Subject: Kid-size soccer humanoid for next season

Hello,

Our college robot soccer team needs a new kid-size humanoid player, with two legs, two arms and a head. We want 12 a year, for matches and for teaching.

The league allows heights from 300 to 600 mm and wants the robot mainly dark and dull. Ours must weigh no more than 4 kg, so that one student can catch it. It travels upright with its arms hanging, in a case with 300 mm of clear width and 150 mm of depth.

It plays indoors on short carpet. It must walk in any direction, turn on the spot, kick, squat fully and rise again. It should turn its upper body without moving its feet, look for goals on both sides, and see a ball lying 100 mm in front of its toes. When a helper hands it a tennis ball (66 mm, 58 g), it must hold it. It will fall, often on its back, and that must not hit the batteries or electronics.

All computing is on board, with wireless LAN. Our chargers and spares are for 12 V. One charge must last 0.3 hours of play. We change batteries at the touchline without tools. One switch must cut the motors while the computer stays on.

A small sheet-metal shop will make the robot, and two students will assemble it with hand tools. There is no money for moulds or dies. Please aim for under US$8,000 a robot in parts and outside work.

Could you send us a proposal with its weak points stated?

Regards,
Team manager

---

**1. What the game asks of the joints**

I work with 3.7 kg, a weight of 36.3 N. Three cases size the drives:
- Standing on one leg, the whole weight acts half the hip spacing from the hip.
- In a full squat, each knee carries 18.1 N at a long lever.
- In a fall, the structure meets a blocked, stalled servo.

I take a third of a servo's stall torque as its rated torque.

**2. Twenty-one axes**

Each leg needs six: hip yaw to turn, and roll and pitch at both hip and ankle round a bending knee. Each arm has three, the neck two. A waist axis turns the upper body over planted feet.

A gripper would add a servo to each arm. Instead the elbow axis runs fore and aft, so the forearm folds in front view and pinches the ball against the torso. At rated torque it presses with 0.94 N m / 0.073 m = 13 N on a ball of 0.57 N. The hand is then a plain club.

**3. Two sizes of servo**

The standard bus servo weighs 67 g and stalls at 2.83 N m at 12 V, so it is rated at 0.94. In a squat the 104 mm thigh leans 71°, which puts the knee 98 mm from the hip's line: 18.1 × 0.098 = 1.8 N m. The standard servo is too weak for that. The larger one, 125 g and 5 N m, is rated at 1.67, a little less than needed, so a squat must be brief.

Using the larger servo everywhere would add 19 × 58 g = 1.1 kg and bring the robot to 4.8 kg, over the limit, at a higher price. So only the knees get it.

| Axis | Needed, N m | Rated / stall |
|---|---|---|
| Hip roll, one leg | 36.3 × 0.037 = 1.3 | 0.94 / 2.83 |
| Hip pitch, leg held level | about 0.75, estimated | 0.94 / 2.83 |
| Knee, squat | 1.8 | 1.67 / 5 |
| Shoulder roll, ball pinched | 13 × 0.054 = 0.7 | 0.94 / 2.83 |
| Neck tilt | under 0.1 | 0.94 / 2.83 |

At stall an ankle holds the weight 2.83 / 36.3 = 78 mm off its axis. The heel ends 69 mm away and the toes 51, so the robot tips before the ankle gives way. At 10 V the ankle holds only 65 mm, so the controller must keep the load off the last 4 mm of heel. Hip yaw, waist and neck pan carry no gravity load when upright.

**4. Hips and ankles that cross in one point**

Stacked roll and pitch servos would set their axes at least 31 mm apart, a servo's width over its tabs. At hip and ankle that adds 62 mm of height. I put the roll servo behind the pitch servo instead, between two folded coupling plates, so the axes cross. The same block hangs at the hip and stands at the ankle.

The hips are 74 mm apart. The yaw servos and the waist servo then stand side by side in the pelvis with 6 mm between their tabs. Soles 80 mm wide would overlap if centred on the ankles, so they sit 13.5 mm outboard and leave 21 mm between them, or 14 mm with the legs leaning 1° inward as drawn.

**5. Forks that don't load the servo sideways**

Fifteen joints are forks: the horn drives one cheek and an idler supports the other. Eleven idlers are steel pins in bronze bushes. Hip rolls and knees, which carry the most, have ball bearings. Every idler has at least 0.5 mm of end play each way, so only the horn places the fork.

Waist and hip yaw have no second cheek. There an acetal thrust washer takes the tilting load. Its 4 mm gap varies with horn and sheet, so students measure it and make up a steel shim. Neck pan and shoulder pitch rest on their horns alone.

**6. Folded sheet, because there are no moulds**

At 12 robots a year and the price asked, moulded shells are out, and milling every bracket from solid costs machine hours. Laser-cut and folded aluminium 5052-H32 needs only standard brake tools and takes a bend radius of one thickness.

Most plates are 1.5 or 2 mm. The hip and elbow forks, the neck bracket and the soles are 2.5 mm. In the elbow fork a stalled servo then gives 2830 / (24 × 2.5² / 3) = 57 MPa, or 65 at a screw hole, against a shear yield of about 110; 1.5 mm would see 157 MPa and yield in shear.

The torso floor alone joins the upper body to the waist. It stays whole round the hub but for one 24 × 9 mm lead window. A sideways fall may briefly put 20 N m on it, and I estimate that 2.5 mm would yield at 17. So it is 3 mm thick, which bears 17 × (3 / 2.5)² = 24 N m for about 15 g more.

**7. Batteries, depth and falls**

Walking takes an estimated 8 A, and the electronics about 0.8 A. One 1.8 Ah pack would be flat after 12 minutes, so there are two. A pair of 1.3 Ah would give 2.6 / 8.8 = 0.295 h, just short, and that drains them flat. To keep a fifth in reserve, each pack must hold at least 0.3 × 8.8 / (2 × 0.8) = 1.65 Ah, so I take 1.8 Ah, in packs no thicker than 31 mm. Stacked front to back they would make the robot 170 mm deep. Side by side it is 139 mm.

Four rubber bumpers stand 6 mm behind the battery holder. The slotted chest cage covers the motor board in front.

**8. Leads past moving joints**

Six stalled leg servos draw 6 × 1.2 = 7.2 A, too much for a chain of 3 A servo plugs. A heavier harness therefore runs to the knee and is tapped at each servo. Only 2.4 A goes on to the ankle. Each leg has a 10 A fuse. The harness flexes in a free 15 mm radius loop in front of the thigh.

**Making**
- Sheet pieces: laser, fold, ream the pivots, tumble, anodise black, press in clinch nuts and standoffs.
- Soles: flat 6061-T6, laser, countersunk, left bare.
- Arm spacers: milled from bar.
- Shims: stainless 304 foil, laser. Battery pads: cut from foam sheet.
- Pins and sleeves in stainless steel, bushes in bronze, discs in aluminium, washers in acetal: turned.
- Hands: PA12 powder printing, which needs no mould.
- Motor board: four-layer FR4, assembled outside.
- Bought: servos, computer with wireless stick, camera, compass, gyros, tilt sensor, packs, bearings, bumpers, connectors and screws.

**Assembly and service**
1. Push the nuts into the servos; press in bushes and bearings. Clinch nuts and standoffs need a press, not hand tools, so the shop must fit them.
2. Clamp three servos in the pelvis, shim the washers, add the hip forks.
3. Build the crossed blocks, then the legs.
4. Fit floor, sides, collar bar and motor board; plug the leads while back and top are open.
5. Add back plate, deck, head and arms, then cage and packs.
6. Zero the joints and focus the lens.

For service, unplug the camera, compass and shoulder roll leads, which pass through the back plate, and slip the compass lead out of its clip. The plate then comes 80 mm off with its five leads to the motor board still plugged. Packs come out with two thumb screws and two plugs.

**Check against the brief**
The model doesn't have a waist joint fit for a sideways fall. I must work it out as set out below before I release the robot.
- Height 300 to 600 mm: met, 525 mm with legs straight, head tilted back and arms hanging, and about 580 mm with an arm swung up.
- Mass 4 kg: to be weighed. A piece-by-piece estimate gives about 3.7 kg.
- Case 300 × 150 mm: met, 264 × 139 mm over hands and bumpers.
- Dark and dull: met, apart from the bare soles and small fittings.
- Walking, turning, kicking: axes provided; to be tested, also for the bare soles' grip on short carpet.
- Squat: to be tested for heat. The knee still stalls at 4.2 N m at 10 V, but its rated torque is then 1.4 N m against the 1.8 needed, so a squat must be brief.
- Upper body and view: met. The waist turns ±45° and the neck ±120°. With the head 65° down, the sight line over the cage meets the floor about 60 mm beyond the toes.
- Ball: to be tested. The pinch reaches 13 N, but the forearm leans 34° to the torso's side, so at that force the ball needs a friction coefficient of about 0.3 not to slip.
- 0.3 hours: to be tested, as the 8 A is an estimate. Walking without pause gives 2 × 1.8 × 0.8 / 8.8 = 0.33 h with a fifth kept in reserve.
- On-board computing, wireless, tool-free packs: met.
- Motor stop: met, as the switch cuts the servo rail alone.
- 12 V chargers and spares: open. The packs are three lithium-polymer cells, 12.6 V when full. I must ask whether the team's chargers balance such packs and its spares fit 70 × 34 × 31 mm.
- Fall on the back: to be tested. I estimate 7.5 J and 4.5 mm of squeeze. In front, the cage's 23 mm of room before the motor board has to be tested too.
- Cost: not costed. Standard servos, folded sheet and no tooling serve it, but it must be priced against US$8,000 before release.

Weak points, all still open:
- Hip roll exceeds its rated torque on one leg, and the knee in a full squat, so such poses must be short. The time the motors bear them must be measured and set as a limit; if it is too short to walk or rise, stronger servos must go in.
- Surviving a sideways fall is missed at the waist. The waist horn, its screws and the servo's output shaft and case have to be worked out for the same 20 N m as the torso floor, which the washer's rim, 14 mm from the axis, turns into a pull of 20 / 0.014 = 1.4 kN. The neck pan and shoulder pitch horns, which alone hold the head and arms, need sums of their own.
- There are no brakes, so the robot sags when switched off and must be held; I have yet to ask whether that suits the team. The open frame has no seals.
- Software alone keeps limbs apart. Hip yaw beyond 23° needs the other leg clear, a thigh spreads less when raised high, and an arm swung over 40° forward must be spread by 25°. These limits must be programmed and tried out first.

design.py (build123d, millimetres) builds the pieces and their assembly, and ends with product, the parts list, where each made piece names the folder of its shop programs. Its other words: bodies: what moves as one, the first standing still; joins: how the copies of a body hold; joints: a tree, each at 0 in the pose drawn; cables: drawn only; order: each copy with the way it comes from, and how far; show: about six seconds of the product at work; yearly: how many are made in a year; spec: the ratings, loads, sizes and flows of such a product; drives: what moves each axis; tools: tool points with their payload; balances: it walks, flies, swims or balances. Part 1 of 3:

FILE: design.py
"""Robo-Erectus Junior (2009): a kid-size soccer humanoid with 21 bus servos in a frame of folded aluminium sheet."""

from collections import defaultdict, namedtuple
from math import atan2, cos, radians, sin, sqrt, tan

from build123d import *


# Sheet; every inside bend radius is one thickness
thin, thick, heavy = 1.5, 2, 2.5  # heavy where a flat web is twisted by a stalled servo
floor_t = 3  # the torso floor, on which a sideways fall may put 20 N m
corner_r = 2
fork_play = 0.3  # in a fork whose two cheeks are screwed to one servo case
through = 150
m2_hole, m25_hole, m3_hole = 2.2, 2.7, 3.2
sink_d = 6.8
switch_hole = 6.2
clinch_hole = 4.2  # self-clinching nuts and standoffs M3

# Standard servo (DX-117 class), from its output axis
servo_nose, servo_tail, servo_half, servo_face = 12, 34, 12.5, 17
lug_rows, lug_half, lug_r, lug_t = (11, 31), 12.5, 3, 3
nut_flats, nut_h, nut_grip, nut_ledge = 5, 2, 0.03, 1.2  # ISO 4032 M2.5, pushed into a tight slot between each tab and a ledge
case_edge, cover_screws, cover_screw_d = 0.5, [(x, y) for x in (6.5, -17) for y in (-9, 9)], 3.6
horn_d, horn_circle, horn_t, horn_face = 22, 16, 3, 23
hub_d, shaft_d, shaft_l = 10, 8, 6
horn_pass_d = 23
bay_start, bay_half, bay_depth = 21, 7.5, 9.5  # the recess for the leads
socket_levels = (14.4, 9.9)

# Connectors: each rail has a family of its own, and sockets that take the same plug have the same supply pins
Connector = namedtuple("Connector", "width thickness length depth floor")  # the plug's sizes, then its socket's
connectors = {
    "Plug": Connector(11.4, 3.9, 8, 5, 1),  # Molex 5264 in 5267, four pins at 2.5: ground, 12 V, RS-485
    "Limb plug": Connector(14.8, 7.5, 13.3, 6.2, 3.2),  # JST VH, four pins at 3.96: ground, 12 V, RS-485
    "Sensor plug": Connector(8.9, 3.5, 6.9, 5, 1),  # JST PH, four pins at 2: ground, 5 V, two signals
    "Supply plug": Connector(6.9, 4.4, 14, 7.4, 2.5),  # Molex Micro-Fit, two pins at 3: ground, 5 V
    "Serial plug": Connector(5, 2.5, 5, 3.5, 1),  # JST ZH, three pins at 1.5: ground, RS-232
    "Stop plug": Connector(3.5, 2.5, 5, 3.5, 1),  # JST ZH, two pins; in the serial socket it does no harm
    "Main plug": Connector(6.4, 4.7, 7.5, 5, 2),  # JST XH, two pins at 2.5
    "Camera plug": Connector(7, 2.4, 4.7, 3.2, 1),  # Molex PicoBlade, five pins at 1.25: USB
}
servo_plug, plug_grip, shroud_t, limb_pitch, limb_pin_d = connectors["Plug"], 0.02, 0.5, 3.96, 1.7
tap_l, tap_t, lead_offset = 7, 4.3, 3  # the sleeve over a tap plug's splices; two leads leave a plug this far from its middle
lead_d, harness_d = 3, 4  # sleeved ETFE wires: four of 22 AWG (1.1 across); two of these and two of 18 AWG (1.5), which come to 3.8
hip_loop_r = 15  # the harness's loop in front of the thigh flexes at every step: 3.5 diameters or more

# Knee servo (RX-64 class)
knee_nose, knee_tail, knee_half, knee_body_half, knee_body_tail = 13, 48, 20, 15.5, 43
knee_rows, knee_lug_half, knee_lug_t = (22, 44), 17, 3.5
knee_horn_d, knee_horn_circle = 28, 22
knee_cover_start, knee_cover_end, knee_cover_half, knee_cover_h = 15.5, 40, 12, 3.5
knee_bay_start = 30

# Idlers
pivot_hole, disc_hole = 7, 9
idler_gap, idler_thread_l = horn_face - servo_face, 8
idler_float = 0.5  # end play of every idler: its fork goes on with this clearance, and only the horn sets the cheeks' place
pin_d, pin_play, pin_flange_d, pin_flange_t, pin_l = 5, 0.04, 11, 1.5, idler_gap + heavy + idler_float
bush_d, bush_l, bush_press = 9, idler_gap - pin_flange_t - idler_float, 0.04
bearing_bore, bearing_d, bearing_w = 5, 11, 5  # ball bearing 685
disc_l, disc_bore, disc_seat = idler_gap - idler_float, 9, bearing_d - 0.005  # M7 for the bearing
sleeve_flange_d, sleeve_l, sleeve_play = 6.8, bearing_w + 2 * idler_float, 0.01  # g6, so that the bearing can slide along it
sleeve_flange_t = idler_gap - bearing_w - idler_float
thrust_d, hip_thrust_d, thrust_bore, thrust_pocket_d = 28, 44, 22.4, 5.5
# A thrust washer's gap scatters by 0.2 either way with horn and sheet. It is measured at each joint, and a shim of 0.1 to 0.5, made up of foils in steps of 0.025,
# leaves 0.02 to 0.045 of play: the washer bears within 0.2 degrees of tilt, before the servo's shaft has used up its own play, and the horn's screws never clamp it
shim_t, thrust_play = 0.3, 0.03
thrust_l = idler_gap - thick - shim_t - thrust_play
fork_half = horn_face + thin
lead_in = 0.3  # chamfers of the turned pieces

# Crossed block of hip and ankle, from the point where its axes cross
block_half = servo_face + thin
block_front, block_low, block_top = 23, 6.5, 34
roll_servo_y = 33.5
block_screw_z, block_lip_half, block_lip_l = 27, 12.5, 12
roll_horn_y = roll_servo_y + horn_face

# Legs
foot_w, foot_l, foot_t, foot_cut = 80, 120, heavy, (18, 24)
foot_offset = (13.5, 9)  # the plate's middle from the ankle: outward, rearward
foot_screws = [(x, y) for x in (-8, 8) for y in (-26, 26)]
bracket_half, ankle_h, hip_fork_h = 15, 25, 28
shank_l, shank_front, shank_back = 96, 24, 14
shin_low, shin_top, shin_notch, shin_notch_half = 42, 8, 13, 10.5
thigh_l, thigh_top_r, thigh_half, thigh_joggle, thigh_joggle_angle = 104, 11, 21, 43.5, 30
hip_x = 37
hip_horn_turn, fork_relief_x, fork_relief_size = 45, 11.5, (11, 6)  # a spread thigh's top passes between the yaw horn's screws and rises into a slot of the fork
coupling_relief_y, coupling_relief_r, coupling_relief_depth = 43, 6, 2  # room for the joggle of a thigh that swings fully back
foot_bracket_slot = ((0, -2), (0, 20), 14)  # ends and width
coupling_window, shank_window = (20, 41, 13, 27, 4), [(-2, 30, 5), (-2, 68, 8)]
thigh_window_d, thigh_window_z = 16, 27

# Pelvis, from the hip axes
tray_z = hip_fork_h + idler_gap - thick
pelvis_servo_z = hip_fork_h + horn_face
pelvis_top = pelvis_servo_z + servo_face
tray_half, tray_lean, pelvis_front, tray_back, pelvis_plate_back = 62, 12, 36, 40, 18
tray_screws_y, tray_screw_s, tray_side_l = (-27, 9), 28, 36
main_switch_y, main_switch_s = 28, 22
lead_bay_r, lead_bay_half, lead_bay_end = 16, 23, (4, 3.5)  # round the waist's hub; y and radius of its two ends
tray_flap_h, plate_toe_l, leg_lead_window = 13, 17, (-20, 20, 14, 30, 6)
plate_window_d, plate_window_at = 18, (41, 2)

# Torso, from the waist horn
torso_half, torso_h = 70.5, 126
torso_front, torso_back = 26, 37
floor_rim_h, floor_screw_z, floor_screws_y, floor_tab_x = 17, 11, (-14, 24), 58
shoulder_z, shoulder_fork_l = 91, 18.5
deck_screws_x, deck_screw_y, deck_back = (44, 64), 28, 60
back_screw_x, back_screw_y = 22, 51
ear_levels, ear_h, ear_back = (-6, 92), 29, 69  # lower edges of each side's two ears, which reach below and above the battery holder
bumper_w, bumper_l, bumper_grip, bumper_crown = 12, 28, 8, 12  # the four stand 6 behind the holder, and give 4.5 in a fall on the back of 7.5 J
cage_front, cage_top, cage_low, cage_slope, cage_top_l, cage_chin_l = 58, 111, 16.5, 15, 43, 18
cage_outline = [(68.5, 0), (68.5, 20), (78, 29.5), (86, 69), (86, torso_h)]
cage_screws_x, cage_screw_s, chin_screw_x, chin_screw_s = (-58, 0, 58), 25, 45, 10
cage_inner_slot = ((28.5, 42), (35, 86), 22)  # ends and width
cage_outer_slot = [(56, 89, 4), (69, 89, 4), (65.5, 33.5, 4), (48.5, 33.5, 4)]
cage_strap_slot = ((58, 102), (66, 102), 2)
cage_window, cage_louvres_z, cage_louvre_l, cage_louvre_w = (-18, 18, 79.5, 101, 7), (69.5, 75), 24, 3
vent_z, vent_pitch, vent_count, vent_size = 82.5, 4.5, 9, (11, 2.5)
collar_w, collar_leg, collar_screws = 16, 23, (10, 18)
side_window, neck_lead_window, back_lead_window = (-14, 32, 24, 70, 6), (-13, 13, 41, 55, 5), (-26, 26, 92, 107, 5)
arm_lead_window = (35, 59, 79, 101, 5)
floor_front, floor_window = 36, (-12, 12, 16, 25, 4)  # the four leads to the pelvis pass behind the hub and turn with the torso

board_w, board_h, board_t, board_r, board_z, board_holes = 108, 66, 1.6, 3, 53, (98, 56)
standoff_l = 8
computer_w, computer_h, computer_z, computer_holes = 100, 72, 39.5, (94, 66)  # Pico-ITX
pack_l, pack_w, pack_t, pack_z, pack_lead_at = 70, 34, 31, 37, (22, 7.5)  # upright, side by side
pad_w, pad_t, pad_squeezed, edge_pad_w = 56, 3, 2, 5
holder_screw_x, holder_foot_half, holder_foot_r = 60, 18, 8  # 16 for a finger between thumb screw and holder
sensor_w, sensor_l, sensor_holes, sensor_standoff_l = 16, 26, 19, 6
sensor_spots = [(-50, -4, 90), (48, -11, 180), (0, -29, 180)]  # x, y and turn of pitch gyro, roll gyro and tilt sensor
stop_switch_at, switch_l = (26, 114), 14
sensor_socket_y = -7
computer_sockets = {"supply": ("Supply plug", -37, 9), "serial": ("Serial plug", -37, 18), "camera": ("Camera plug", -37, 27)}
adapter_at, usb_w, usb_t, usb_l = (39, 6), 12, 4.5, 9  # USB type A
socket_row, socket_column = 25, -44  # on the back of the motor board
board_sockets = {
    "right arm": ("Limb plug", -27, socket_row), "neck": ("Plug", -11, socket_row), "compass": ("Sensor plug", 3, socket_row), "stop": ("Stop plug", 13, socket_row), "left arm": ("Limb plug", 27, socket_row),
    "main": ("Main plug", -36, -socket_row), "right leg": ("Limb plug", -20, -socket_row), "waist": ("Plug", 0, -socket_row), "left leg": ("Limb plug", 20, -socket_row),
    "pitch gyro": ("Sensor plug", socket_column, -12), "supply": ("Supply plug", socket_column, -5), "serial": ("Serial plug", socket_column, 2),
    "tilt": ("Sensor plug", 0, -11), "roll gyro": ("Sensor plug", 0, -17.5)}
pack_sockets = {"right pack": (30, 17), "left pack": (47, 17)}
pack_socket_at, pack_socket_h, pack_flange, pack_screw_pitch = (57, 66), 5, (25, 7, 2.5), 19  # screwed through the back plate, mouths rearward, 20 clear of the thumb screws
xt30_w, xt30_t, xt30_l, xt30_pitch, xt30_pin_d = 10.2, 5.2, 10.5, 5, 1.8  # XT30 battery connector
xt30_depth, xt30_wall, xt30_grip_l = 5, 0.7, 8
edging_t, edging_lip = 0.6, 1.2
clip_size, clip_foot_t, clip_bores = (8, 6), 1, {"Lead clip": lead_d, "Harness clip": harness_d}
hip_clip_at, knee_clip_at, neck_clip_at = (41, 3), (0, 32), (8, 115)
switch_cap_d, switch_cap_start, switch_lever_end = 6, 8, 19

# Arms
upper_arm_l, upper_arm_out, upper_arm_half, arm_joggle, arm_joggle_angle, arm_horn_turn = 98, 16, 15.5, 54, 35, 45
spacer_z, spacer_w, spacer_t, spacer_pitch = 49.5, 20, 5, 6.5
spacer_thread, spacer_drilled, spacer_window = 6, 8, (12, 24, 4)
arm_window, arm_slots = (7, 25, -44, -33, 2), [((12, -23), (19, -23), 3), ((10, -11), (13.5, -15), 4)]
elbow_fork_h, elbow_r = 25, 12
post_l, post_circle, post_flats = 20, 16, 5
sleeve_d, sleeve_bore, hand_l, hand_top_t = 31, 25, 94, 8
club_rows = [(54, 28, 26, 12), (60, 34, 31.5, 14), (68, 40, 33, 13), (78, 42, 33, 12), (87, 41, 30, 11), (92, 36, 25, 9), (94, 29, 18, 7)]  # depth, width, thickness, corner
sleeve_slot = [(8, -50, 2), (8, -42, 2), (4, -42, 1), (4, -19, 3.9)]  # half of it
groove_pitch, groove_count, groove_size = 6, 5, (5, 2)
insert_d, insert_l = 4, 6

# Neck and head
tilt_z = 21
face_y, face_low, face_top, head_back = 22, 23, 67, 11
lens_z, lens_hole, compass_z, module_holes = 48, 20, 31, 28
compass_windows = [(-9, 9, 25.5, 31, 1), (-9, 9, 32.5, 35, 1)]
cheek_screw_at = (0, 27)
camera_spacer_l, washer_t = 8, 0.3
lens_d, lens_holder_l, lens_thread, lock_ring_d, lock_ring_t = 12, 5, (-7, -1), 15, 1.5  # M12 x 0.5; the ring is tightened on the holder once the lens is focused

ball_d, ball_lands, ball_curve = 66, 105, 400

# Ranges from the upright pose with hanging arms. The controller sets them and keeps limb from limb:
# a thigh spreads fully up to 55 of forward pitch, by 24 at 80 and by 10 at 100;
# hip yaw beyond 23 and inward hip roll beyond 5 need the other leg swung clear, and an arm that swings more than 40 forward
# is spread by 25 or more, which keeps the loop of its elbow lead 5 clear of the cage
ranges = {"waist": (-45, 45), "neck pan": (-120, 120), "neck tilt": (-30, 80), "shoulder pitch": (-140, 140), "shoulder roll": (0, 120), "elbow": (0, 120),
          "hip yaw": (-40, 40), "hip roll": (-15, 45), "hip pitch": (-30, 100), "knee": (0, 130), "ankle pitch": (-60, 60), "ankle roll": (-30, 30)}

leg_lean, leg_bend = 1, 7
arm_pose = {"right": (0, 0), "left": (58, 92)}  # shoulder roll, elbow
hip_z = foot_t + ankle_h + (thigh_l + shank_l) * cos(radians(leg_bend)) * cos(radians(leg_lean))


# ---------------------------------------------------------------- sketches and planes

def rounded(points):
    """A polygon whose corners (x, y, radius) are rounded."""
    with BuildSketch() as sketch:
        Polygon(*[p[:2] for p in points], align=None)
        for x, y, radius in (p for p in points if len(p) > 2):
            fillet(sketch.vertices().sort_by_distance((x, y, 0))[0], radius)
    return sketch.sketch


def both_sides(half):
    """The corners of an outline that is symmetric about x = 0."""
    return half + [(-p[0], *p[1:]) for p in reversed(half)]


def box(x0, x1, y0, y1, radius=0):
    return rounded([(x, y, radius) if radius else (x, y) for x, y in ((x0, y0), (x1, y0), (x1, y1), (x0, y1))])


def belt(circles):
    """The outline that runs anticlockwise round circles (x, y, radius); radius 0 is a sharp corner, a negative one hollow."""
    runs = []
    for (x0, y0, r0), (x1, y1, r1) in zip(circles, circles[1:] + circles[:1]):
        span = Vector(x1 - x0, y1 - y0)
        way, lean = span.normalized(), (r0 - r1) / span.length
        out = way * lean + Vector(way.Y, -way.X) * sqrt(1 - lean**2)
        runs.append((Vector(x0, y0) + out * r0, Vector(x1, y1) + out * r1))
    with BuildSketch() as sketch:
        with BuildLine():
            for (start, end), (onward, _) in zip(runs, runs[1:] + runs[:1]):
                Line(start, end)
                if (onward - end).length > 1e-6:
                    TangentArc(end, onward, tangent=end - start)
        make_face()
    return sketch.sketch


def strip(corners, t):
    """The section of a folded sheet: the corners of one face, with the metal on their left."""
    points = [Vector(c) for c in corners]
    ways = [(b - a).normalized() for a, b in zip(points, points[1:])]
    lefts = [Vector(-w.Y, w.X) for w in ways]
    mitres = [lefts[0], *[(a + b) / (1 + a.dot(b)) for a, b in zip(lefts, lefts[1:])], lefts[-1]]
    radii = [(), *[(2 * t, t) if a.cross(b).Z > 0 else (t, 2 * t) for a, b in zip(ways, ways[1:])], ()]
    near = [(p.X, p.Y, *r[:1]) for p, r in zip(points, radii)]
    far = [(p.X + t * m.X, p.Y + t * m.Y, *r[1:]) for p, m, r in zip(points, mitres, radii)]
    return rounded(near + far[::-1])


def holes(d, spots):
    with BuildSketch() as sketch:
        with Locations(*spots):
            Circle(d / 2)
    return sketch.sketch


def hexagon(flats, turn=0):
    with BuildSketch() as sketch:
        RegularPolygon(flats / 2, 6, major_radius=False, rotation=turn)
    return sketch.sketch


def ring(circle, count=4):
    return [(circle / 2 * cos(radians(360 * k / count)), circle / 2 * sin(radians(360 * k / count))) for k in range(count)]


def grid(width, height, at=(0, 0)):
    return [(at[0] + i * width / 2, at[1] + j * height / 2) for i in (-1, 1) for j in (-1, 1)]


def horn_holes(centre=pivot_hole):
    """The standard horn's face: four M2 on a circle of 16, round a pilot hole."""
    return holes(centre, [(0, 0)]) + holes(m2_hole, ring(horn_circle))


def slot(a, b, width):
    with BuildSketch() as sketch:
        SlotCenterPoint(((a[0] + b[0]) / 2, (a[1] + b[1]) / 2), b, width)
    return sketch.sketch


def along(start, length, angle):
    return (start[0] + length * cos(radians(angle)), start[1] + length * sin(radians(angle)))


def free_corners(part, t):
    """The sharp outer corners of a sheet's outline."""
    found = []
    for edge in part.edges().filter_by(GeomType.LINE).filter_by(lambda e: abs(e.length - t) < 1e-4):
        faces = [f for f in part.faces() if any(edge.is_same(e) for e in f.edges())]
        if all(f.geom_type == GeomType.PLANE for f in faces):
            a, b = (f.normal_at() for f in faces)
            if a.dot(b) < 0.8 and part.is_inside(edge.center() + (a - b) * 0.05) + part.is_inside(edge.center() + (b - a) * 0.05) == 0:
                found.append(edge)
    return found


def at_x(x):
    """For sketches in y and z that grow toward +x."""
    return Plane.YZ.offset(x)


def at_y(y):
    """For sketches in x and z that grow toward -y."""
    return Plane.XZ.offset(-y)


def at_z(z):
    return Plane.XY.offset(z)


def facing(at, out):
    """A place whose z axis points along out."""
    out = Vector(out).normalized()
    return Location(Plane(at, x_dir=(0, 1, 0) if abs(out.Y) < 1e-6 else (1, 0, 0), z_dir=out))


CUT = dict(amount=through, both=True, mode=Mode.SUBTRACT)
TRIM = dict(amount=through, both=True, mode=Mode.INTERSECT)
ON_BASE = (Align.CENTER, Align.CENTER, Align.MIN)
UNDER = (Align.CENTER, Align.CENTER, Align.MAX)

lug_spots = [(across, row) for row in lug_rows for across in (-lug_half, lug_half)]
knee_spots = [(across, row) for row in knee_rows for across in (-knee_lug_half, knee_lug_half)]
pack_screw_spots = [(side * pack_screw_pitch / 2, 0) for side in (-1, 1)]

# Slanted faces: x runs across them, y along the slope, z out of the metal
cage_top_face = Plane((0, -cage_front, cage_top), x_dir=(1, 0, 0), z_dir=(0, -sin(radians(cage_slope)), cos(radians(cage_slope))))
cage_chin_face = Plane((0, -cage_front, cage_low), x_dir=(-1, 0, 0), z_dir=(0, -1, -1))
collar_plane = cage_top_face.offset(-thin).shift_origin(cage_top_face.from_local_coords((0, cage_screw_s, -thin)))


def tray_side(side):
    return Plane((side * tray_half, 0, tray_z), x_dir=(0, side, 0), z_dir=(side * cos(radians(tray_lean)), 0, -sin(radians(tray_lean))))


# ---------------------------------------------------------------- legs

def make_foot_plate():
    x, y = foot_w / 2, foot_l / 2
    with BuildPart() as foot:
        extrude(rounded(both_sides([(x - foot_cut[0], -y, 3), (x, foot_cut[1] - y, 3), (x, y - foot_cut[1], 3), (x - foot_cut[0], y, 3)])), amount=foot_t)
        with Locations(Plane((0, 0, 0), z_dir=(0, 0, -1), x_dir=(1, 0, 0))):
            with Locations(*[(sx - foot_offset[0], sy) for sx, sy in foot_screws]):
                CounterSinkHole(m3_hole / 2, sink_d / 2, counter_sink_angle=90)  # ISO 10642 M3
    return foot.part


def make_foot_bracket():
    front, back = -(block_front + idler_gap + thick), roll_horn_y + thick
    with BuildPart() as bracket:
        extrude(at_x(-bracket_half) * strip([(front, bracket_half + 1), (front, -ankle_h), (back, -ankle_h), (back, bracket_half + 1)], thick), amount=2 * bracket_half)
        extrude(at_y(0) * belt([(0, 0, bracket_half), (-bracket_half, -ankle_h, 0), (bracket_half, -ankle_h, 0)]), **TRIM)
        extrude(at_y(front + thick) * holes(pivot_hole, [(0, 0)]), amount=thick, mode=Mode.SUBTRACT)
        extrude(at_y(back) * horn_holes(), amount=thick, mode=Mode.SUBTRACT)
        extrude(holes(clinch_hole, [(x, y + foot_offset[1]) for x, y in foot_screws]), **CUT)
        extrude(slot(*foot_bracket_slot), **CUT)
    return bracket.part


def make_hip_fork():
    front, back = -(block_front + idler_gap + heavy), roll_horn_y + heavy
    with BuildPart() as fork:
        extrude(at_x(-bracket_half) * strip([(back, -bracket_half - 1), (back, hip_fork_h), (front, hip_fork_h), (front, -bracket_half - 1)], heavy), amount=2 * bracket_half)
        extrude(at_y(0) * belt([(0, 0, bracket_half), (bracket_half, hip_fork_h, 0), (-bracket_half, hip_fork_h, 0)]), **TRIM)
        extrude(at_z(hip_fork_h) * holes(hip_thrust_d, [(0, 0)]), amount=-heavy)  # the thrust washer's track
        extrude(at_y(front + heavy) * horn_holes(disc_hole), amount=heavy, mode=Mode.SUBTRACT)
        extrude(at_y(back) * horn_holes(), amount=heavy, mode=Mode.SUBTRACT)
        extrude(Rot(0, 0, hip_horn_turn) * horn_holes(), **CUT)
        with BuildSketch():
            with Locations((-fork_relief_x, 0), (fork_relief_x, 0)):
                SlotOverall(*fork_relief_size, rotation=90)
        extrude(**CUT)
    return fork.part


def coupling_plate(side, front):
    """Half of a crossed block: a web on the pitch servo, a flange on the roll servo, and one across the front."""
    back, reach, nose_r = roll_servo_y + block_half, block_half - 2 * thin - 0.5, 9
    corners = [(-side * reach, -front), (side * block_half, -front), (side * block_half, back), (side * (lug_half - 4), back)]
    with BuildPart() as plate:
        extrude(at_z(block_low) * strip(corners[::side], thin), amount=block_top - block_low)
        extrude(at_x(0) * rounded([(-bay_half, block_top), (-bay_half, bay_start, 3), (bay_half, bay_start, 3), (bay_half, block_top)]), **CUT)
        fillet(free_corners(plate.part, thin), corner_r)
        extrude(at_y(thin - front) * belt([(0, 0, nose_r), (nose_r + 3, block_low, 0), (-nose_r - 3, block_low, 0)]), amount=thin)
        extrude(at_x(0) * box(*coupling_window), **CUT)
        extrude(at_x(0) * holes(2 * coupling_relief_r, [(coupling_relief_y, block_top + coupling_relief_r - coupling_relief_depth)]), **CUT)
        extrude(at_x(side * block_half) * holes(m25_hole, lug_spots), amount=-side * thin, mode=Mode.SUBTRACT)
        extrude(at_y(back) * holes(m25_hole, [(side * lug_half, row) for row in lug_rows]), amount=thin, mode=Mode.SUBTRACT)
    return plate.part


def make_inner_coupling():
    with BuildPart() as plate:
        add(coupling_plate(-1, block_front - thin))
        extrude(at_y(0) * holes(clinch_hole, [(0, 0), (0, block_screw_z)]), **CUT)
    return plate.part


def make_outer_coupling():
    lip_z = block_top + 2 * thin
    with BuildPart() as lip:
        extrude(at_x(-block_lip_half) * strip([(block_lip_l - block_front, lip_z), (-block_front, lip_z), (-block_front, block_screw_z)], thin), amount=2 * block_lip_half)
        fillet(free_corners(lip.part, thin), corner_r)
    with BuildPart() as plate:
        add(coupling_plate(1, block_front))
        add(lip.part)
        extrude(at_y(0) * holes(m3_hole, [(0, 0), (0, block_screw_z)]), **CUT)
    return plate.part


def make_shank():
    """From the ankle axis."""
    top, edge, flat = shank_l + shin_top, 2 * thin + 1 - shank_front, fork_half - 2 * thin - 0.5
    with BuildPart() as shank:
        extrude(at_z(-20) * strip([(-fork_half, 20), (-fork_half, -shank_front), (fork_half, -shank_front), (fork_half, 20)], thin), amount=shank_l + 40)
        extrude(at_x(0) * belt([(0, 0, thigh_top_r), (0, shank_l, shank_back + 1), (edge, top, 0), (-shank_front, top, 0), (-shank_front, shin_low, 0), (edge, shin_low, 0)]), **TRIM)
        extrude(at_y(edge) * rounded(both_sides([(shin_notch_half, top - shin_notch, 4), (flat, top), (flat, top + 1)])), amount=shank_front, mode=Mode.SUBTRACT)
        extrude(at_x(0) * horn_holes(), **CUT)
        extrude(at_x(0) * Pos(0, shank_l) * (holes(disc_hole, [(0, 0)]) + holes(m25_hole, ring(knee_horn_circle, 8))), **CUT)
        extrude(at_x(0) * belt(shank_window), **CUT)
    return shank.part


def make_thigh_plate():
    """From the hip axis; x is the distance from the leg's middle."""
    lower = thigh_joggle + idler_gap / tan(radians(thigh_joggle_angle))
    end, notch = thigh_l - knee_cover_start - 2, thigh_l - knee_cover_end - 1
    with BuildPart() as plate:
        extrude(at_y(thigh_half) * strip([(horn_face, 20), (horn_face, -thigh_joggle), (servo_face, -lower), (servo_face, -end)], thin), amount=2 * thigh_half)
        extrude(at_x(0) * belt([(0, 0, thigh_top_r), (-thigh_half, 3 - thigh_joggle, 0), (-thigh_half, -end, 0), (thigh_half, -end, 0), (thigh_half, 3 - thigh_joggle, 0)]), **TRIM)
        extrude(at_x(0) * box(-knee_cover_half - 0.5, knee_cover_half + 0.5, -thigh_l, -notch, 3), **CUT)
        fillet(free_corners(plate.part, thin), corner_r)
        extrude(at_x(0) * horn_holes(), **CUT)
        extrude(at_x(0) * holes(m25_hole, [(y, row - thigh_l) for y, row in knee_spots]), **CUT)
        extrude(at_x(0) * holes(thigh_window_d, [(0, -thigh_window_z)]), **CUT)
    return plate.part


# ---------------------------------------------------------------- pelvis

def pelvis_lug_holes():
    return holes(m25_hole, [(x + across, -row) for x in (-hip_x, 0, hip_x) for across, row in lug_spots])


def make_pelvis_tray():
    rim, flap = along((tray_half, tray_z), tray_side_l, 90 - tray_lean), tray_half - 8
    with BuildPart() as tray:
        extrude(at_y(tray_back - 5) * strip([(-rim[0], rim[1]), (-tray_half, tray_z), (tray_half, tray_z), rim], thick), amount=tray_back - 5 + pelvis_front)
        extrude(at_x(-flap) * strip([(0, tray_z), (tray_back, tray_z), (tray_back, tray_z + tray_flap_h)], thick), amount=2 * flap)
        extrude(box(-bay_half, bay_half, -pelvis_front - 5, -bay_start + 2, 3), **CUT)
        fillet([e for e in free_corners(tray.part, thick) if abs(e.center().X) < flap or e.center().Z > tray_z + thick], corner_r)
        for side in (-1, 1):
            extrude(tray_side(side) * box(side * -26, side * 18, 9, 21, 4), amount=-thick, mode=Mode.SUBTRACT)
            extrude(tray_side(side) * holes(m3_hole, [(side * y, tray_screw_s) for y in tray_screws_y]), amount=-thick, mode=Mode.SUBTRACT)
        extrude(tray_side(-1) * holes(switch_hole, [(-main_switch_y, main_switch_s)]), amount=-thick, mode=Mode.SUBTRACT)
        extrude(holes(horn_pass_d, [(-hip_x, 0), (hip_x, 0)]), **CUT)
        extrude(pelvis_lug_holes(), **CUT)
        extrude(box(*leg_lead_window), **CUT)
    return tray.part


def lead_bay():
    """Open to the rear: the leads from the torso swing in it as the waist turns."""
    (y, radius), back = lead_bay_end, 2 * pelvis_plate_back
    return belt([(radius - lead_bay_half, y, radius), (0, 0, -lead_bay_r), (lead_bay_half - radius, y, radius), (lead_bay_half, back, 0), (-lead_bay_half, back, 0)])


def make_pelvis_plate():
    top = pelvis_top + thick
    half = tray_half + (top - tray_z) * tan(radians(tray_lean)) - thick / cos(radians(tray_lean))
    toe = along((half, top), plate_toe_l, 270 - tray_lean)
    with BuildPart() as plate:
        extrude(at_y(pelvis_plate_back) * strip([toe, (half, top), (-half, top), (-toe[0], toe[1])], thick), amount=pelvis_plate_back + pelvis_front)
        extrude(lead_bay(), **CUT)
        fillet(free_corners(plate.part, thick), corner_r)
        for side in (-1, 1):
            extrude(tray_side(side) * holes(clinch_hole, [(side * y, tray_screw_s) for y in tray_screws_y]), amount=-2 * thick, mode=Mode.SUBTRACT)
            extrude(holes(plate_window_d, [(side * plate_window_at[0], plate_window_at[1])]), **CUT)
        extrude(holes(horn_pass_d, [(0, 0)]), **CUT)
        extrude(pelvis_lug_holes(), **CUT)
    return plate.part


# ---------------------------------------------------------------- torso

def sensor_studs():
    return [along((x, y), side * sensor_holes / 2, turn) for x, y, turn in sensor_spots for side in (-1, 1)]


def make_torso_floor():
    """Whole round its hub but for one small window: it bears 24 N m sideways, four times what the hips' two roll servos give."""
    chin = cage_chin_face.offset(-thin).origin
    heel, chin_half, edge = (chin.Y + chin.Z, 0), chin_screw_x + 10, torso_half - 2 * floor_t - 1
    rear = torso_back - 2 * floor_t  # where the rear tabs' bends begin
    with BuildPart() as floor:
        extrude(at_y(rear) * strip([(-torso_half, floor_rim_h), (-torso_half, 0), (torso_half, 0), (torso_half, floor_rim_h)], floor_t), amount=rear + 22)
        extrude(at_x(-chin_half) * strip([along(heel, 21, 135), heel, (0, 0)], floor_t), amount=2 * chin_half)
        for side in (-1, 1):
            extrude(at_x(side * floor_tab_x) * strip([(0, 0), (torso_back, 0), (torso_back, floor_rim_h)], floor_t), amount=edge - floor_tab_x, both=True)
        fillet([e for e in free_corners(floor.part, floor_t) if e.center().Z > floor_t], corner_r)
        extrude(box(-edge, edge, -floor_front, rear - 1), amount=floor_t)
        extrude(horn_holes(), **CUT)
        extrude(box(*floor_window), **CUT)
        extrude(holes(clinch_hole, sensor_studs()), **CUT)
        extrude(at_x(0) * holes(clinch_hole, [(y, floor_screw_z) for y in floor_screws_y]), **CUT)
        extrude(at_y(torso_back) * holes(clinch_hole, [(side * floor_tab_x, floor_screw_z) for side in (-1, 1)]), amount=floor_t, mode=Mode.SUBTRACT)
        extrude(cage_chin_face * holes(clinch_hole, [(side * chin_screw_x, chin_screw_s) for side in (-1, 1)]), amount=-thin - floor_t, mode=Mode.SUBTRACT)
    return floor.part


def collar_screw_spots():
    return [tuple(collar_plane.from_local_coords((0, 0, -down)))[1:] for down in collar_screws]


def make_left_side():
    outer, edge = torso_half + thick, 2 * thick + 1
    tab_half, tab_end, flange_end = 6, board_holes[0] / 2 - 6, deck_screws_x[0] - 6
    with BuildPart() as side:
        extrude(at_y(torso_back - 2) * strip([(outer, 60), (outer, torso_h), (flange_end, torso_h)], thick), amount=torso_back - 6)
        for level in (-1, 1):  # tabs for the motor board
            extrude(at_z(board_z + level * board_holes[1] / 2) * strip([(tab_end, -torso_front), (outer, -torso_front), (outer, 0)], thick), amount=tab_half, both=True)
        fillet([e for e in free_corners(side.part, thick) if e.center().X < torso_half], corner_r)
        front, (low, high) = edge - torso_front, ear_levels
        ears = [(torso_back, 0, 3), (torso_back - low, low, 3), (ear_back, low, 1), (ear_back, low + ear_h, 1), (torso_back, low + ear_h, 3), (torso_back, high, 3), (ear_back, high, 1), (ear_back, high + ear_h, 1)]
        extrude(at_x(torso_half) * rounded([(front, 0, 2), *ears, (0, high + ear_h), (-4, torso_h - 1, 2), (-42, 116, 3), (-35, 91, 3), (front, 91, 3)]), amount=thick)
        extrude(at_x(0) * holes(horn_pass_d, [(0, shoulder_z)]), **CUT)
        extrude(at_x(torso_half) * holes(m25_hole, [(row, shoulder_z + across) for across, row in lug_spots]), amount=thick, mode=Mode.SUBTRACT)
        extrude(at_x(torso_half) * holes(m3_hole, [(y, floor_screw_z) for y in floor_screws_y] + collar_screw_spots()), amount=thick, mode=Mode.SUBTRACT)
        extrude(at_x(0) * box(*side_window), **CUT)
        extrude(at_z(torso_h) * holes(clinch_hole, [(x, deck_screw_y) for x in deck_screws_x]), amount=-thick, mode=Mode.SUBTRACT)
        extrude(at_y(0) * holes(clinch_hole, grid(*board_holes, (0, board_z))), **CUT)
    return side.part


def make_right_side():
    with BuildPart() as side:
        add(mirror(make_left_side(), Plane.YZ, mode=Mode.PRIVATE))
    return side.part


def make_collar_bar():
    """Ties the sides together under the cage's top."""
    with BuildPart() as bar:
        extrude(at_y(collar_w / 2) * strip([(torso_half, -collar_leg), (torso_half, 0), (-torso_half, 0), (-torso_half, -collar_leg)], thick), amount=collar_w)
        fillet(free_corners(bar.part, thick), corner_r)
        extrude(holes(clinch_hole, [(x, 0) for x in cage_screws_x]), **CUT)
        extrude(at_x(0) * holes(clinch_hole, [(0, -down) for down in collar_screws]), **CUT)
    return bar.part


def deck_screw_spots():
    return [(side * x, y) for side in (-1, 1) for x, y in [(x, deck_screw_y) for x in deck_screws_x] + [(back_screw_x, back_screw_y)]]


def make_shoulder_deck():
    half, tongue = torso_half + thick, 16
    with BuildPart() as deck:
        extrude(rounded(both_sides([(tongue, -tongue, 8), (tongue, 1, 3), (half, 1, 3), (half, deck_back, 5)])), amount=thick)
        extrude(holes(horn_pass_d, [(0, 0)]), **CUT)
        extrude(holes(m25_hole, lug_spots), **CUT)
        extrude(holes(m3_hole, deck_screw_spots()), **CUT)
        extrude(box(*neck_lead_window), **CUT)
    return deck.part


def make_back_plate():
    half, outer = torso_half + thick, torso_back + thin
    narrow, low, high = torso_half - bumper_w / 2, ear_levels[0] + ear_h + 1, ear_levels[1] - 1  # it passes between the bumpers
    with BuildPart() as back:
        for side in (-1, 1):
            extrude(at_x(side * back_screw_x) * strip([(back_screw_y + 6, torso_h), (torso_back, torso_h), (torso_back, 60)], thin), amount=7, both=True)
        fillet([e for e in free_corners(back.part, thin) if e.center().Y > outer], corner_r)
        extrude(at_y(outer) * rounded(both_sides([(narrow, 0, 3), (narrow, low, 2), (half, low, 3), (half, high, 3), (narrow, high, 2), (narrow, torso_h - 2 * thin - 1, 3)])), amount=thin)
        with BuildSketch(at_y(0)):
            with Locations((0, vent_z)), GridLocations(vent_pitch, 0, vent_count, 1):
                SlotOverall(*vent_size, rotation=90)
        extrude(**CUT)
        extrude(at_y(0) * box(*back_lead_window), **CUT)
        for side in (-1, 1):
            extrude(at_y(0) * box(side * arm_lead_window[0], side * arm_lead_window[1], *arm_lead_window[2:]), **CUT)
            socket_at = at_y(0) * Pos(side * pack_socket_at[0], pack_socket_at[1])
            extrude(socket_at * (box(-xt30_w / 2 - 0.3, xt30_w / 2 + 0.3, -xt30_t / 2 - 0.3, xt30_t / 2 + 0.3, 0.5) + holes(m25_hole, pack_screw_spots)), **CUT)
        extrude(at_y(0) * holes(m3_hole, [(side * floor_tab_x, floor_screw_z) for side in (-1, 1)]), **CUT)
        extrude(at_y(0) * holes(clinch_hole, grid(*computer_holes, (0, computer_z)) + [(side * holder_screw_x, pack_z) for side in (-1, 1)]), **CUT)
        extrude(at_y(0) * holes(switch_hole, [stop_switch_at]), **CUT)
        extrude(at_z(torso_h) * holes(clinch_hole, [(side * back_screw_x, back_screw_y) for side in (-1, 1)]), amount=-thin, mode=Mode.SUBTRACT)
    return back.part


def make_chest_cage():
    top_end, chin_end = along((-cage_front, cage_top), cage_top_l, cage_slope), along((-cage_front, cage_low), cage_chin_l, -45)
    half, neck = cage_outline[-1][0], torso_half - 0.5
    with BuildPart() as cage:
        extrude(at_x(-half) * strip([top_end, (-cage_front, cage_top), (-cage_front, cage_low), chin_end], thin), amount=2 * half)
        extrude(at_y(0) * rounded(both_sides([(*p, 6) if 0 < p[1] < torso_h else p for p in cage_outline])), **TRIM)
        for side in (-1, 1):
            extrude(cage_top_face * rounded([(side * half, 4), (side * neck, 15, 4), (side * neck, cage_top_l), (side * half, cage_top_l)]), amount=-thin, mode=Mode.SUBTRACT)
        fillet(free_corners(cage.part, thin), corner_r)
        for side in (-1, 1):
            for *slot_ends, width in (cage_inner_slot, cage_strap_slot):
                extrude(at_y(0) * slot(*[(side * x, z) for x, z in slot_ends], width), **CUT)
            extrude(at_y(0) * rounded([(side * x, z, r) for x, z, r in cage_outer_slot]), **CUT)
        extrude(at_y(0) * box(*cage_window), **CUT)
        for z in cage_louvres_z:
            extrude(at_y(0) * slot((-cage_louvre_l / 2, z), (cage_louvre_l / 2, z), cage_louvre_w), **CUT)
        extrude(cage_top_face * holes(m3_hole, [(x, cage_screw_s) for x in cage_screws_x]), amount=-thin, mode=Mode.SUBTRACT)
        extrude(cage_chin_face * holes(m3_hole, [(side * chin_screw_x, chin_screw_s) for side in (-1, 1)]), amount=-thin, mode=Mode.SUBTRACT)
    return cage.part


def make_battery_holder():
    """From the back plate, midway between the packs."""
    half, depth, lip = pack_w + pad_squeezed + thin, pack_t + 2 * pad_squeezed + thin, pack_l / 2 + pad_squeezed + thin
    edge, root, toe = 2 * thin + 0.5, half + 2 * thin, holder_screw_x + holder_foot_r
    with BuildPart() as foot:
        extrude(strip([(toe, thin), (half, thin), (half, depth / 2)], thin), amount=holder_foot_half, both=True)
        extrude(at_y(0) * belt([(holder_screw_x, 0, holder_foot_r), (root, holder_foot_half, 0), (0, holder_foot_half, 0), (0, -holder_foot_half, 0), (root, -holder_foot_half, 0)]), **TRIM)
    with BuildPart() as holder:
        extrude(strip([(half, edge), (half, depth), (-half, depth), (-half, edge)], thin), amount=lip - 2 * thin - 1, both=True)
        extrude(at_x(0) * strip([(depth - 14, -lip), (depth, -lip), (depth, lip), (depth - 14, lip)], thin), amount=half - 2 * thin - 1, both=True)
        fillet([e for e in free_corners(holder.part, thin) if e.center().Y < depth - 2 * thin], corner_r)
        add([foot.part, mirror(foot.part, Plane.YZ, mode=Mode.PRIVATE)])
        for level in (-1, 1):
            extrude(at_x(0) * slot((depth / 2, level * 12), (depth / 2, level * 22), 10), **CUT)
        extrude(at_y(0) * holes(m3_hole, [(side * holder_screw_x, 0) for side in (-1, 1)]), **CUT)
    return holder.part


def make_battery_pad():
    with BuildPart() as pad:
        extrude(box(-pad_w / 2, pad_w / 2, -pad_w / 2, pad_w / 2, 4), amount=pad_t)
    return pad.part


def make_edge_pad():
    with BuildPart() as pad:
        extrude(box(-pad_w / 2, pad_w / 2, -edge_pad_w / 2, edge_pad_w / 2, 1), amount=pad_t)
    return pad.part


def make_motor_board():
    with BuildPart() as board:
        extrude(box(-board_w / 2, board_w / 2, -board_h / 2, board_h / 2, board_r), amount=board_t)
        extrude(holes(m3_hole, grid(*board_holes)), **CUT)
        extrude(holes(xt30_pin_d, [(x + side * xt30_pitch / 2, y) for x, y in pack_sockets.values() for side in (-1, 1)]), **CUT)
        extrude(holes(limb_pin_d, [(x + (k - 1.5) * limb_pitch, y) for plug, x, y in board_sockets.values() if plug == "Limb plug" for k in range(4)]), **CUT)
    return board.part


# ---------------------------------------------------------------- arms

def make_shoulder_fork():
    """From the roll axis; its base lies on the pitch horn, toward -x."""
    end, half = 4.5 - lug_half, block_half + fork_play / 2
    with BuildPart() as fork:
        extrude(at_z(-servo_tail - 1) * strip([(end, half), (-shoulder_fork_l, half), (-shoulder_fork_l, -half), (end, -half)], thin), amount=servo_tail + 1 + servo_nose)
        fillet(free_corners(fork.part, thin), corner_r)
        extrude(at_x(0) * horn_holes(), **CUT)
        extrude(at_y(0) * holes(m25_hole, [(-lug_half, -row) for row in lug_rows]), **CUT)
    return fork.part


def make_arm_plate_a():
    """From the roll axis; front plate of the left arm, rear plate of the right."""
    lower = arm_joggle + idler_gap / tan(radians(arm_joggle_angle))
    inner, outer, end = upper_arm_out - upper_arm_half, upper_arm_out + upper_arm_half, upper_arm_l - lug_rows[0] + 4
    with BuildPart() as plate:
        extrude(at_x(-20) * strip([(-horn_face, 20), (-horn_face, -arm_joggle), (-servo_face, -lower), (-servo_face, -end)][::-1], thin), amount=60)
        extrude(at_y(0) * belt([(0, 0, thigh_top_r), (inner - 4, -18, -4), (inner, -end, 0), (outer, -end, 0), (outer - 4, -20, 4)]), **TRIM)
        fillet(free_corners(plate.part, thin), corner_r)
        for side in (-1, 1):  # room for the elbow fork
            x = upper_arm_out + side * upper_arm_half
            extrude(at_y(0) * slot((x, lug_rows[0] + 7.5 - upper_arm_l), (x, lug_rows[1] - 6.5 - upper_arm_l), 6), **CUT)
        extrude(at_y(0) * Rot(0, 0, arm_horn_turn) * horn_holes(), **CUT)
        extrude(at_y(0) * box(*arm_window), **CUT)
        for sizes in arm_slots:
            extrude(at_y(0) * slot(*sizes), **CUT)
        extrude(at_y(0) * holes(m25_hole, [(upper_arm_out + k * spacer_pitch, -spacer_z) for k in (-1, 0, 1)]), **CUT)
        extrude(at_y(0) * holes(m25_hole, [(upper_arm_out + across, row - upper_arm_l) for across, row in lug_spots]), **CUT)
    return plate.part


def make_arm_plate_b():
    with BuildPart() as plate:
        add(mirror(make_arm_plate_a(), Plane.XZ, mode=Mode.PRIVATE))
    return plate.part


def make_arm_spacer():
    with BuildPart() as spacer:
        Box(spacer_w, spacer_t, 2 * horn_face)
        extrude(at_y(0) * box(-spacer_window[0] / 2, spacer_window[0] / 2, -spacer_window[1] / 2, spacer_window[1] / 2, spacer_window[2]), **CUT)
        for end in (-1, 1):
            extrude(at_z(end * horn_face) * holes(2.5, [(k * spacer_pitch, 0) for k in (-1, 0, 1)]), amount=-end * spacer_thread, mode=Mode.SUBTRACT)
            extrude(at_z(end * horn_face) * holes(2.05, [(k * spacer_pitch, 0) for k in (-1, 0, 1)]), amount=-end * spacer_drilled, mode=Mode.SUBTRACT)
    return spacer.part


def make_elbow_fork():
    half, flare = horn_face + heavy, elbow_fork_h - 2 * heavy - 0.5
    with BuildPart() as fork:
        extrude(at_x(-bracket_half) * strip([(-half, 20), (-half, -elbow_fork_h), (half, -elbow_fork_h), (half, 20)], heavy), amount=2 * bracket_half)
        extrude(at_y(0) * belt([(0, 0, elbow_r), (-elbow_r, 4 - flare, 0), (-bracket_half, -flare, 0), (-bracket_half, -elbow_fork_h, 0),
                                (bracket_half, -elbow_fork_h, 0), (bracket_half, -flare, 0), (elbow_r, 4 - flare, 0)]), **TRIM)
        for side in (-1, 1):  # room for the servo
            extrude(box(side * elbow_r, side * 20, -19.5, 19.5, 2), **CUT)
        extrude(at_y(0) * holes(pivot_hole, [(0, 0)]), **CUT)
        extrude(at_y(half) * holes(m2_hole, ring(horn_circle)), amount=heavy, mode=Mode.SUBTRACT)
        extrude(holes(m3_hole, ring(post_circle)), **CUT)
    return fork.part


def make_hand():
    """A slotted sleeve that ends in a club; from its top face."""
    club_top = club_rows[1][0]
    with BuildPart() as hand:
        Cylinder(sleeve_d / 2, club_top + 2, align=UNDER)
        chamfer(hand.edges().sort_by(Axis.Z)[-1], 0.5)
        for depth, width, thickness, corner in club_rows:
            with BuildSketch(at_z(-depth)):
                RectangleRounded(width, thickness, corner)
        loft()
        with BuildSketch(Plane.XZ):  # the hollow
            add(rounded([(0, -hand_top_t), (0, 9 - hand_l), (sleeve_bore / 2, 9 - hand_l, 8), (sleeve_bore / 2, -hand_top_t, 2)]))
        revolve(mode=Mode.SUBTRACT)
        extrude(at_y(0) * rounded(both_sides(sleeve_slot)), **CUT)
        with BuildSketch(at_y(0)):  # finger grooves
            with Locations((0, -hand_l)), GridLocations(groove_pitch, 0, groove_count, 1):
                SlotOverall(*groove_size, rotation=90)
        extrude(**CUT)
        extrude(holes(insert_d, ring(post_circle)), amount=-hand_top_t - 2, mode=Mode.SUBTRACT)  # for heat-set inserts M3
    return hand.part


# ---------------------------------------------------------------- neck and head

def make_neck_bracket():
    """From the pan horn."""
    front, back, top, half = block_low, servo_tail + 1, tilt_z + lug_half + 4, servo_face + fork_play / 2 + heavy
    with BuildPart() as bracket:
        extrude(at_y(back) * strip([(-half, top), (-half, 0), (half, 0), (half, top)], heavy), amount=back - front)
        extrude(at_x(0) * box(bay_start - 2, back + 5, tilt_z - bay_half, tilt_z + bay_half, 3), **CUT)
        fillet(free_corners(bracket.part, heavy), corner_r)
        extrude(at_x(0) * holes(horn_pass_d, [(0, tilt_z)]), **CUT)  # clears the tilt horn and its screws' tips
        extrude(belt([(0, 0, 12), (14, front, 0), (-14, front, 0)]), amount=heavy)
        extrude(horn_holes(), **CUT)
        extrude(at_x(0) * holes(m25_hole, [(row, tilt_z + across) for across, row in lug_spots]), **CUT)
    return bracket.part


def make_camera_plate():
    """From the tilt axis."""
    edge = 2 * thin + 1 - face_y
    with BuildPart() as plate:
        extrude(at_z(-20) * strip([(-fork_half, 20), (-fork_half, -face_y), (fork_half, -face_y), (fork_half, 20)], thin), amount=face_top + 20)
        extrude(at_x(0) * belt([(0, 0, head_back), (head_back - 3, face_top - 3, 3), (-face_y, face_top, 0), (-face_y, face_low, 0), (edge, face_low, 0)]), **TRIM)
        extrude(at_x(0) * holes(pivot_hole, [(0, 0)]), **CUT)
        extrude(at_x(horn_face) * holes(m2_hole, ring(horn_circle)), amount=thin, mode=Mode.SUBTRACT)
        extrude(at_y(0) * holes(lens_hole, [(0, lens_z)]), **CUT)
        extrude(at_x(-horn_face) * holes(m2_hole, [cheek_screw_at]), amount=-thin, mode=Mode.SUBTRACT)
        for window in compass_windows:
            extrude(at_y(0) * box(*window), **CUT)
        for side in (-1, 1):
            x = side * module_holes / 2
            extrude(at_y(0) * slot((x - 1.2, lens_z), (x + 1.2, lens_z), m2_hole), **CUT)
            extrude(at_y(0) * holes(m2_hole, [(x, compass_z)]), **CUT)
    return plate.part


# ---------------------------------------------------------------- turned pieces

def turned(profile):
    """Half a section (radius, z), to be revolved."""
    return Plane.XZ * rounded(profile)


def make_idler_bush():
    """From the cheek's inner face."""
    bore, body, spigot, c = pin_d / 2, bush_d / 2, (pivot_hole + bush_press) / 2, lead_in
    with BuildPart() as bush:
        revolve(turned([(bore, -bush_l), (body - c, -bush_l), (body, c - bush_l), (body, 0), (spigot, 0), (spigot, thin - c), (spigot - c, thin), (bore, thin)]))
    return bush.part


def flanged_pin(journal_d, length, flange_d, flange_t):
    """A journal that one M3 screw clamps onto its flange; from the face that it stands on."""
    bore, journal, flange, c = m3_hole / 2, journal_d / 2, flange_d / 2, lead_in
    with BuildPart() as pin:
        revolve(turned([(bore, 0), (flange - c, 0), (flange, c), (flange, flange_t), (journal, flange_t), (journal, length - c), (journal - c, length), (bore, length)]))
    return pin.part


def make_idler_pin():
    """Its seat of 80 mm2 takes the screw's 600 N and a stalled servo's 490 N mm with 12 MPa, and stays shut."""
    return flanged_pin(pin_d - pin_play, pin_l, pin_flange_d, pin_flange_t)

def idler_disc(outside, circle, count, thread):
    """From the face that takes the cheek."""
    rim, seat, c = outside / 2, disc_seat / 2, lead_in
    with BuildPart() as disc:
        revolve(turned([(disc_bore / 2, -disc_l), (rim - c, -disc_l), (rim, c - disc_l), (rim, -c), (rim - c, 0), (seat + c, 0), (seat, -c), (seat, -bearing_w), (disc_bore / 2, -bearing_w)]))
        extrude(holes(thread, ring(circle, count)), **CUT)
    return disc.part


def make_hip_idler_disc():
    return idler_disc(horn_d, horn_circle, 4, 2)


def make_knee_idler_disc():
    return idler_disc(knee_horn_d, knee_horn_circle, 8, 2.5)


def make_idler_sleeve():
    return flanged_pin(bearing_bore - sleeve_play, sleeve_flange_t + sleeve_l, sleeve_flange_d, sleeve_flange_t)


def thrust_ring(outside):
    bore, rim, c = thrust_bore / 2, outside / 2, lead_in
    with BuildPart() as washer:
        revolve(turned([(bore, 0), (rim, 0), (rim, thrust_l - c), (rim - c, thrust_l), (bore + c, thrust_l), (bore, thrust_l - c)]))
    return washer.part


def make_thrust_washer():
    return thrust_ring(thrust_d)


thrust_pockets = [(-lug_rows[0], side * lug_half) for side in (-1, 1)]


def make_hip_thrust_washer():
    """On one leg its rim takes the hip's 1.3 N m, which leaves the horn a straight pull of 34 N. Two case screws' heads keep it from turning."""
    with BuildPart() as washer:
        add(thrust_ring(hip_thrust_d))
        extrude(holes(thrust_pocket_d, thrust_pockets), **CUT)
    return washer.part


def make_thrust_shim():
    with BuildPart() as shim:
        extrude(holes(thrust_d, [(0, 0)]) - holes(thrust_bore, [(0, 0)]), amount=shim_t)
    return shim.part


def make_hip_thrust_shim():
    """It lies still under its washer, on the same two screw heads."""
    with BuildPart() as shim:
        extrude(holes(hip_thrust_d, [(0, 0)]) - holes(thrust_bore, [(0, 0)]), amount=shim_t)
        extrude(holes(thrust_pocket_d, thrust_pockets), **CUT)
    return shim.part


# ---------------------------------------------------------------- bought units

def servo_recesses(bay, tabs, tab_t):
    """What a servo's case leaves free: the tabs' holes and nut slots, the output's bore, the idler's thread, the bay and its two sockets."""
    flats, last_row = nut_flats - nut_grip, max(row for _, row in tabs)
    with BuildPart() as room:
        for across, row in tabs:
            extrude(holes(m25_hole, [(-row, across)]), amount=servo_face, both=True)
            mouth = box(-nut_flats, nut_flats, 0, nut_flats * across / abs(across))
            seat = hexagon(flats, 30) + mouth + (box(-nut_flats, 0, -flats / 2, flats / 2) if row == last_row else mouth)
            for face in (-1, 1):
                extrude(at_z(face * (servo_face - tab_t)) * Pos(-row, across) * seat, amount=nut_h - nut_grip, dir=(0, 0, -face))
        extrude(at_z(servo_face) * holes(shaft_d + 0.06, [(0, 0)]), amount=-shaft_l - 0.2)
        extrude(at_z(-servo_face) * holes(3, [(0, 0)]), amount=idler_thread_l)
        extrude(at_z(-servo_face) * box(-through, -bay, -bay_half, bay_half), amount=bay_depth)
        for level in socket_levels:
            extrude(at_x(-bay) * Pos(0, -level) * plug_outline(servo_plug), amount=servo_plug.depth)
    return room.part


def make_servo_case():
    """The output points to +z, the body to -x."""
    body = rounded([(-servo_tail, -servo_half), (servo_nose - 4, -servo_half, 2), (servo_nose, 4 - servo_half, 2), (servo_nose, servo_half - 4, 2), (servo_nose - 4, servo_half, 2), (-servo_tail, servo_half)])
    spots, lug_h = [(-row, across) for across, row in lug_spots], lug_t + nut_h + nut_ledge
    with BuildPart() as case:
        extrude(body, amount=servo_face, both=True)
        for z in (-7, 8):  # seams between gear cover, middle body and board cover
            extrude(at_z(z) * (body - offset(body, -0.3, mode=Mode.PRIVATE)), amount=0.4, mode=Mode.SUBTRACT)
        with Locations(*spots), Locations((0, 0, lug_h / 2 - servo_face), (0, 0, servo_face - lug_h / 2)):
            Box(2 * lug_r, 2 * lug_r, lug_h)
        fillet([e for e in case.edges().filter_by(Axis.Z) if abs(e.center().Y) > lug_half + lug_r - 0.1], 1.5)
        chamfer([e for e in case.edges() if abs(abs(e.center().Z) - servo_face) < 1e-6], case_edge)
        extrude(at_z(-servo_face) * (holes(cover_screw_d + 0.6, cover_screws) - holes(cover_screw_d, cover_screws)), amount=1, mode=Mode.SUBTRACT)
        add(servo_recesses(bay_start, lug_spots, lug_t), mode=Mode.SUBTRACT)
    return case.part


def make_knee_servo_case():
    def outline(tail, half, cut):
        return rounded([(-tail, -half, 3), (knee_nose - cut, -half, 3), (knee_nose, cut - half, 3), (knee_nose, half - cut, 3), (knee_nose - cut, half, 3), (-tail, half, 3)])

    body, lug_h = outline(knee_body_tail, knee_body_half, 4), knee_lug_t + nut_h + nut_ledge
    with BuildPart() as case:
        extrude(body, amount=servo_face, both=True)
        extrude(at_z(-6) * (body - offset(body, -0.3, mode=Mode.PRIVATE)), amount=0.4, mode=Mode.SUBTRACT)
        for side, end in ((1, knee_cover_end), (-1, knee_bay_start)):
            extrude(at_z(side * servo_face) * outline(knee_tail, knee_half, 7), amount=-side * knee_lug_t)
            extrude(at_z(side * servo_face) * box(-end, -knee_cover_start, -knee_cover_half, knee_cover_half, 3), amount=side * knee_cover_h)
            for row in knee_rows:  # bosses for the nuts
                extrude(at_z(side * servo_face) * box(-row - lug_r, -row + lug_r, 0.5 - knee_half, knee_half - 0.5, 1.5), amount=-side * lug_h)
        add(servo_recesses(knee_bay_start, knee_spots, knee_lug_t), mode=Mode.SUBTRACT)
    return case.part


def horn(outside, circle, count, thread):
    under, low = horn_face - horn_t, servo_face + 0.2
    with BuildPart() as output:
        revolve(turned([(0, servo_face - shaft_l), (shaft_d / 2, servo_face - shaft_l), (shaft_d / 2, low), (hub_d / 2, low), (hub_d / 2, under),
                        (outside / 2, under), (outside / 2, horn_face - case_edge), (outside / 2 - case_edge, horn_face), (0, horn_face)]))
        extrude(holes(thread, ring(circle, count)), **CUT)
        extrude(at_z(horn_face) * holes(3, [(0, 0)]), amount=-8, mode=Mode.SUBTRACT)
    return output.part


def make_servo_horn():
    return horn(horn_d, horn_circle, 4, 2)


def make_knee_servo_horn():
    return horn(knee_horn_d, knee_horn_circle, 8, 2.5)


def plug_outline(kind, more=0):
    return box(-kind.width / 2 - more, kind.width / 2 + more, -kind.thickness / 2 - more, kind.thickness / 2 + more)


def make_plug(name):  # without its keys and latch
    """From the socket's floor."""
    with BuildPart() as plug:
        extrude(plug_outline(connectors[name], plug_grip / 2), amount=connectors[name].length)
    return plug.part


def make_tap_plug():
    """A servo's plug on short tails of 22 AWG, which are spliced to the passing harness under a shrunk sleeve."""
    with BuildPart() as plug:
        add(make_plug("Plug"))
        extrude(at_z(servo_plug.length) * box(-servo_plug.width / 2, servo_plug.width / 2, -tap_t / 2, tap_t / 2, 1.5), amount=tap_l)
    return plug.part


def make_socket(plug):  # every family as a plain shroud
    """From the board's face."""
    kind = connectors[plug]
    with BuildPart() as header:
        extrude(plug_outline(kind, shroud_t), amount=kind.floor + kind.depth)
        extrude(at_z(kind.floor) * plug_outline(kind), amount=kind.depth, mode=Mode.SUBTRACT)
    return header.part


def make_battery_socket():
    with BuildPart() as header:
        Box(xt30_w, xt30_t, xt30_l, align=ON_BASE)
        with Locations((0, 0, xt30_l)):
            Box(xt30_w - 2 * xt30_wall, xt30_t - 2 * xt30_wall, xt30_depth, align=UNDER, mode=Mode.SUBTRACT)
    return header.part


def make_pack_socket():
    """From the panel's outer face."""
    length, width, t = pack_flange
    with BuildPart() as socket:
        extrude(box(-length / 2, length / 2, -width / 2, width / 2, 3), amount=t)
        extrude(holes(m25_hole, pack_screw_spots) + box(-xt30_w / 2, xt30_w / 2, -xt30_t / 2, xt30_t / 2), **CUT)
        with Locations((0, 0, pack_socket_h - xt30_l)):
            add(make_battery_socket())
    return socket.part


def make_battery_plug():
    with BuildPart() as plug:
        Box(xt30_w, xt30_t, xt30_grip_l, align=ON_BASE)
        Box(xt30_w - 2 * xt30_wall + plug_grip, xt30_t - 2 * xt30_wall + plug_grip, xt30_depth, align=UNDER)
    return plug.part


def make_computer():
    with BuildPart() as computer:
        extrude(box(-computer_w / 2, computer_w / 2, -computer_h / 2, computer_h / 2, 2), amount=board_t)
        extrude(holes(m3_hole, grid(*computer_holes)), **CUT)
        with Locations((0, 2, 0)):
            Box(66, 30, 5, align=UNDER)  # memory module
        with Locations((0, 8, board_t)):
            Box(30, 30, 2, align=ON_BASE)  # processor
        with Locations((0, -27, board_t)):
            Box(44, 12, 6, align=ON_BASE)  # flash disk
        for plug, x, y in computer_sockets.values():
            with Locations((x, y, board_t)):
                add(make_socket(plug))
        with Locations((*adapter_at, board_t)):
            Box(usb_w + 2, usb_t + 2, usb_l, align=ON_BASE)
            Box(usb_w, usb_t, usb_l, align=ON_BASE, mode=Mode.SUBTRACT)
    return computer.part


def make_heat_sink():
    with BuildPart() as sink:
        with Locations((0, 8, board_t + 2)):
            Box(54, 50, 3, align=ON_BASE)
            with GridLocations(4.3, 0, 13, 1):
                Box(1.5, 50, 13, align=ON_BASE)
    return sink.part


def make_wireless_adapter():
    with BuildPart() as adapter:
        Box(usb_w + plug_grip, usb_t + plug_grip, usb_l + 1, align=ON_BASE)
        extrude(at_z(usb_l + 1) * box(-8, 8, -4, 4, 2), amount=20)
    return adapter.part


def make_sensor_module():
    with BuildPart() as module:
        extrude(box(-sensor_l / 2, sensor_l / 2, -sensor_w / 2 - 3, sensor_w / 2 - 3, 1), amount=board_t)
        extrude(holes(m3_hole, [(-sensor_holes / 2, 0), (sensor_holes / 2, 0)]), **CUT)
        with Locations((0, 1, board_t)):
            Box(8, 4, 2, align=ON_BASE)
        with Locations((0, sensor_socket_y, board_t)):
            add(make_socket("Sensor plug"))
    return module.part
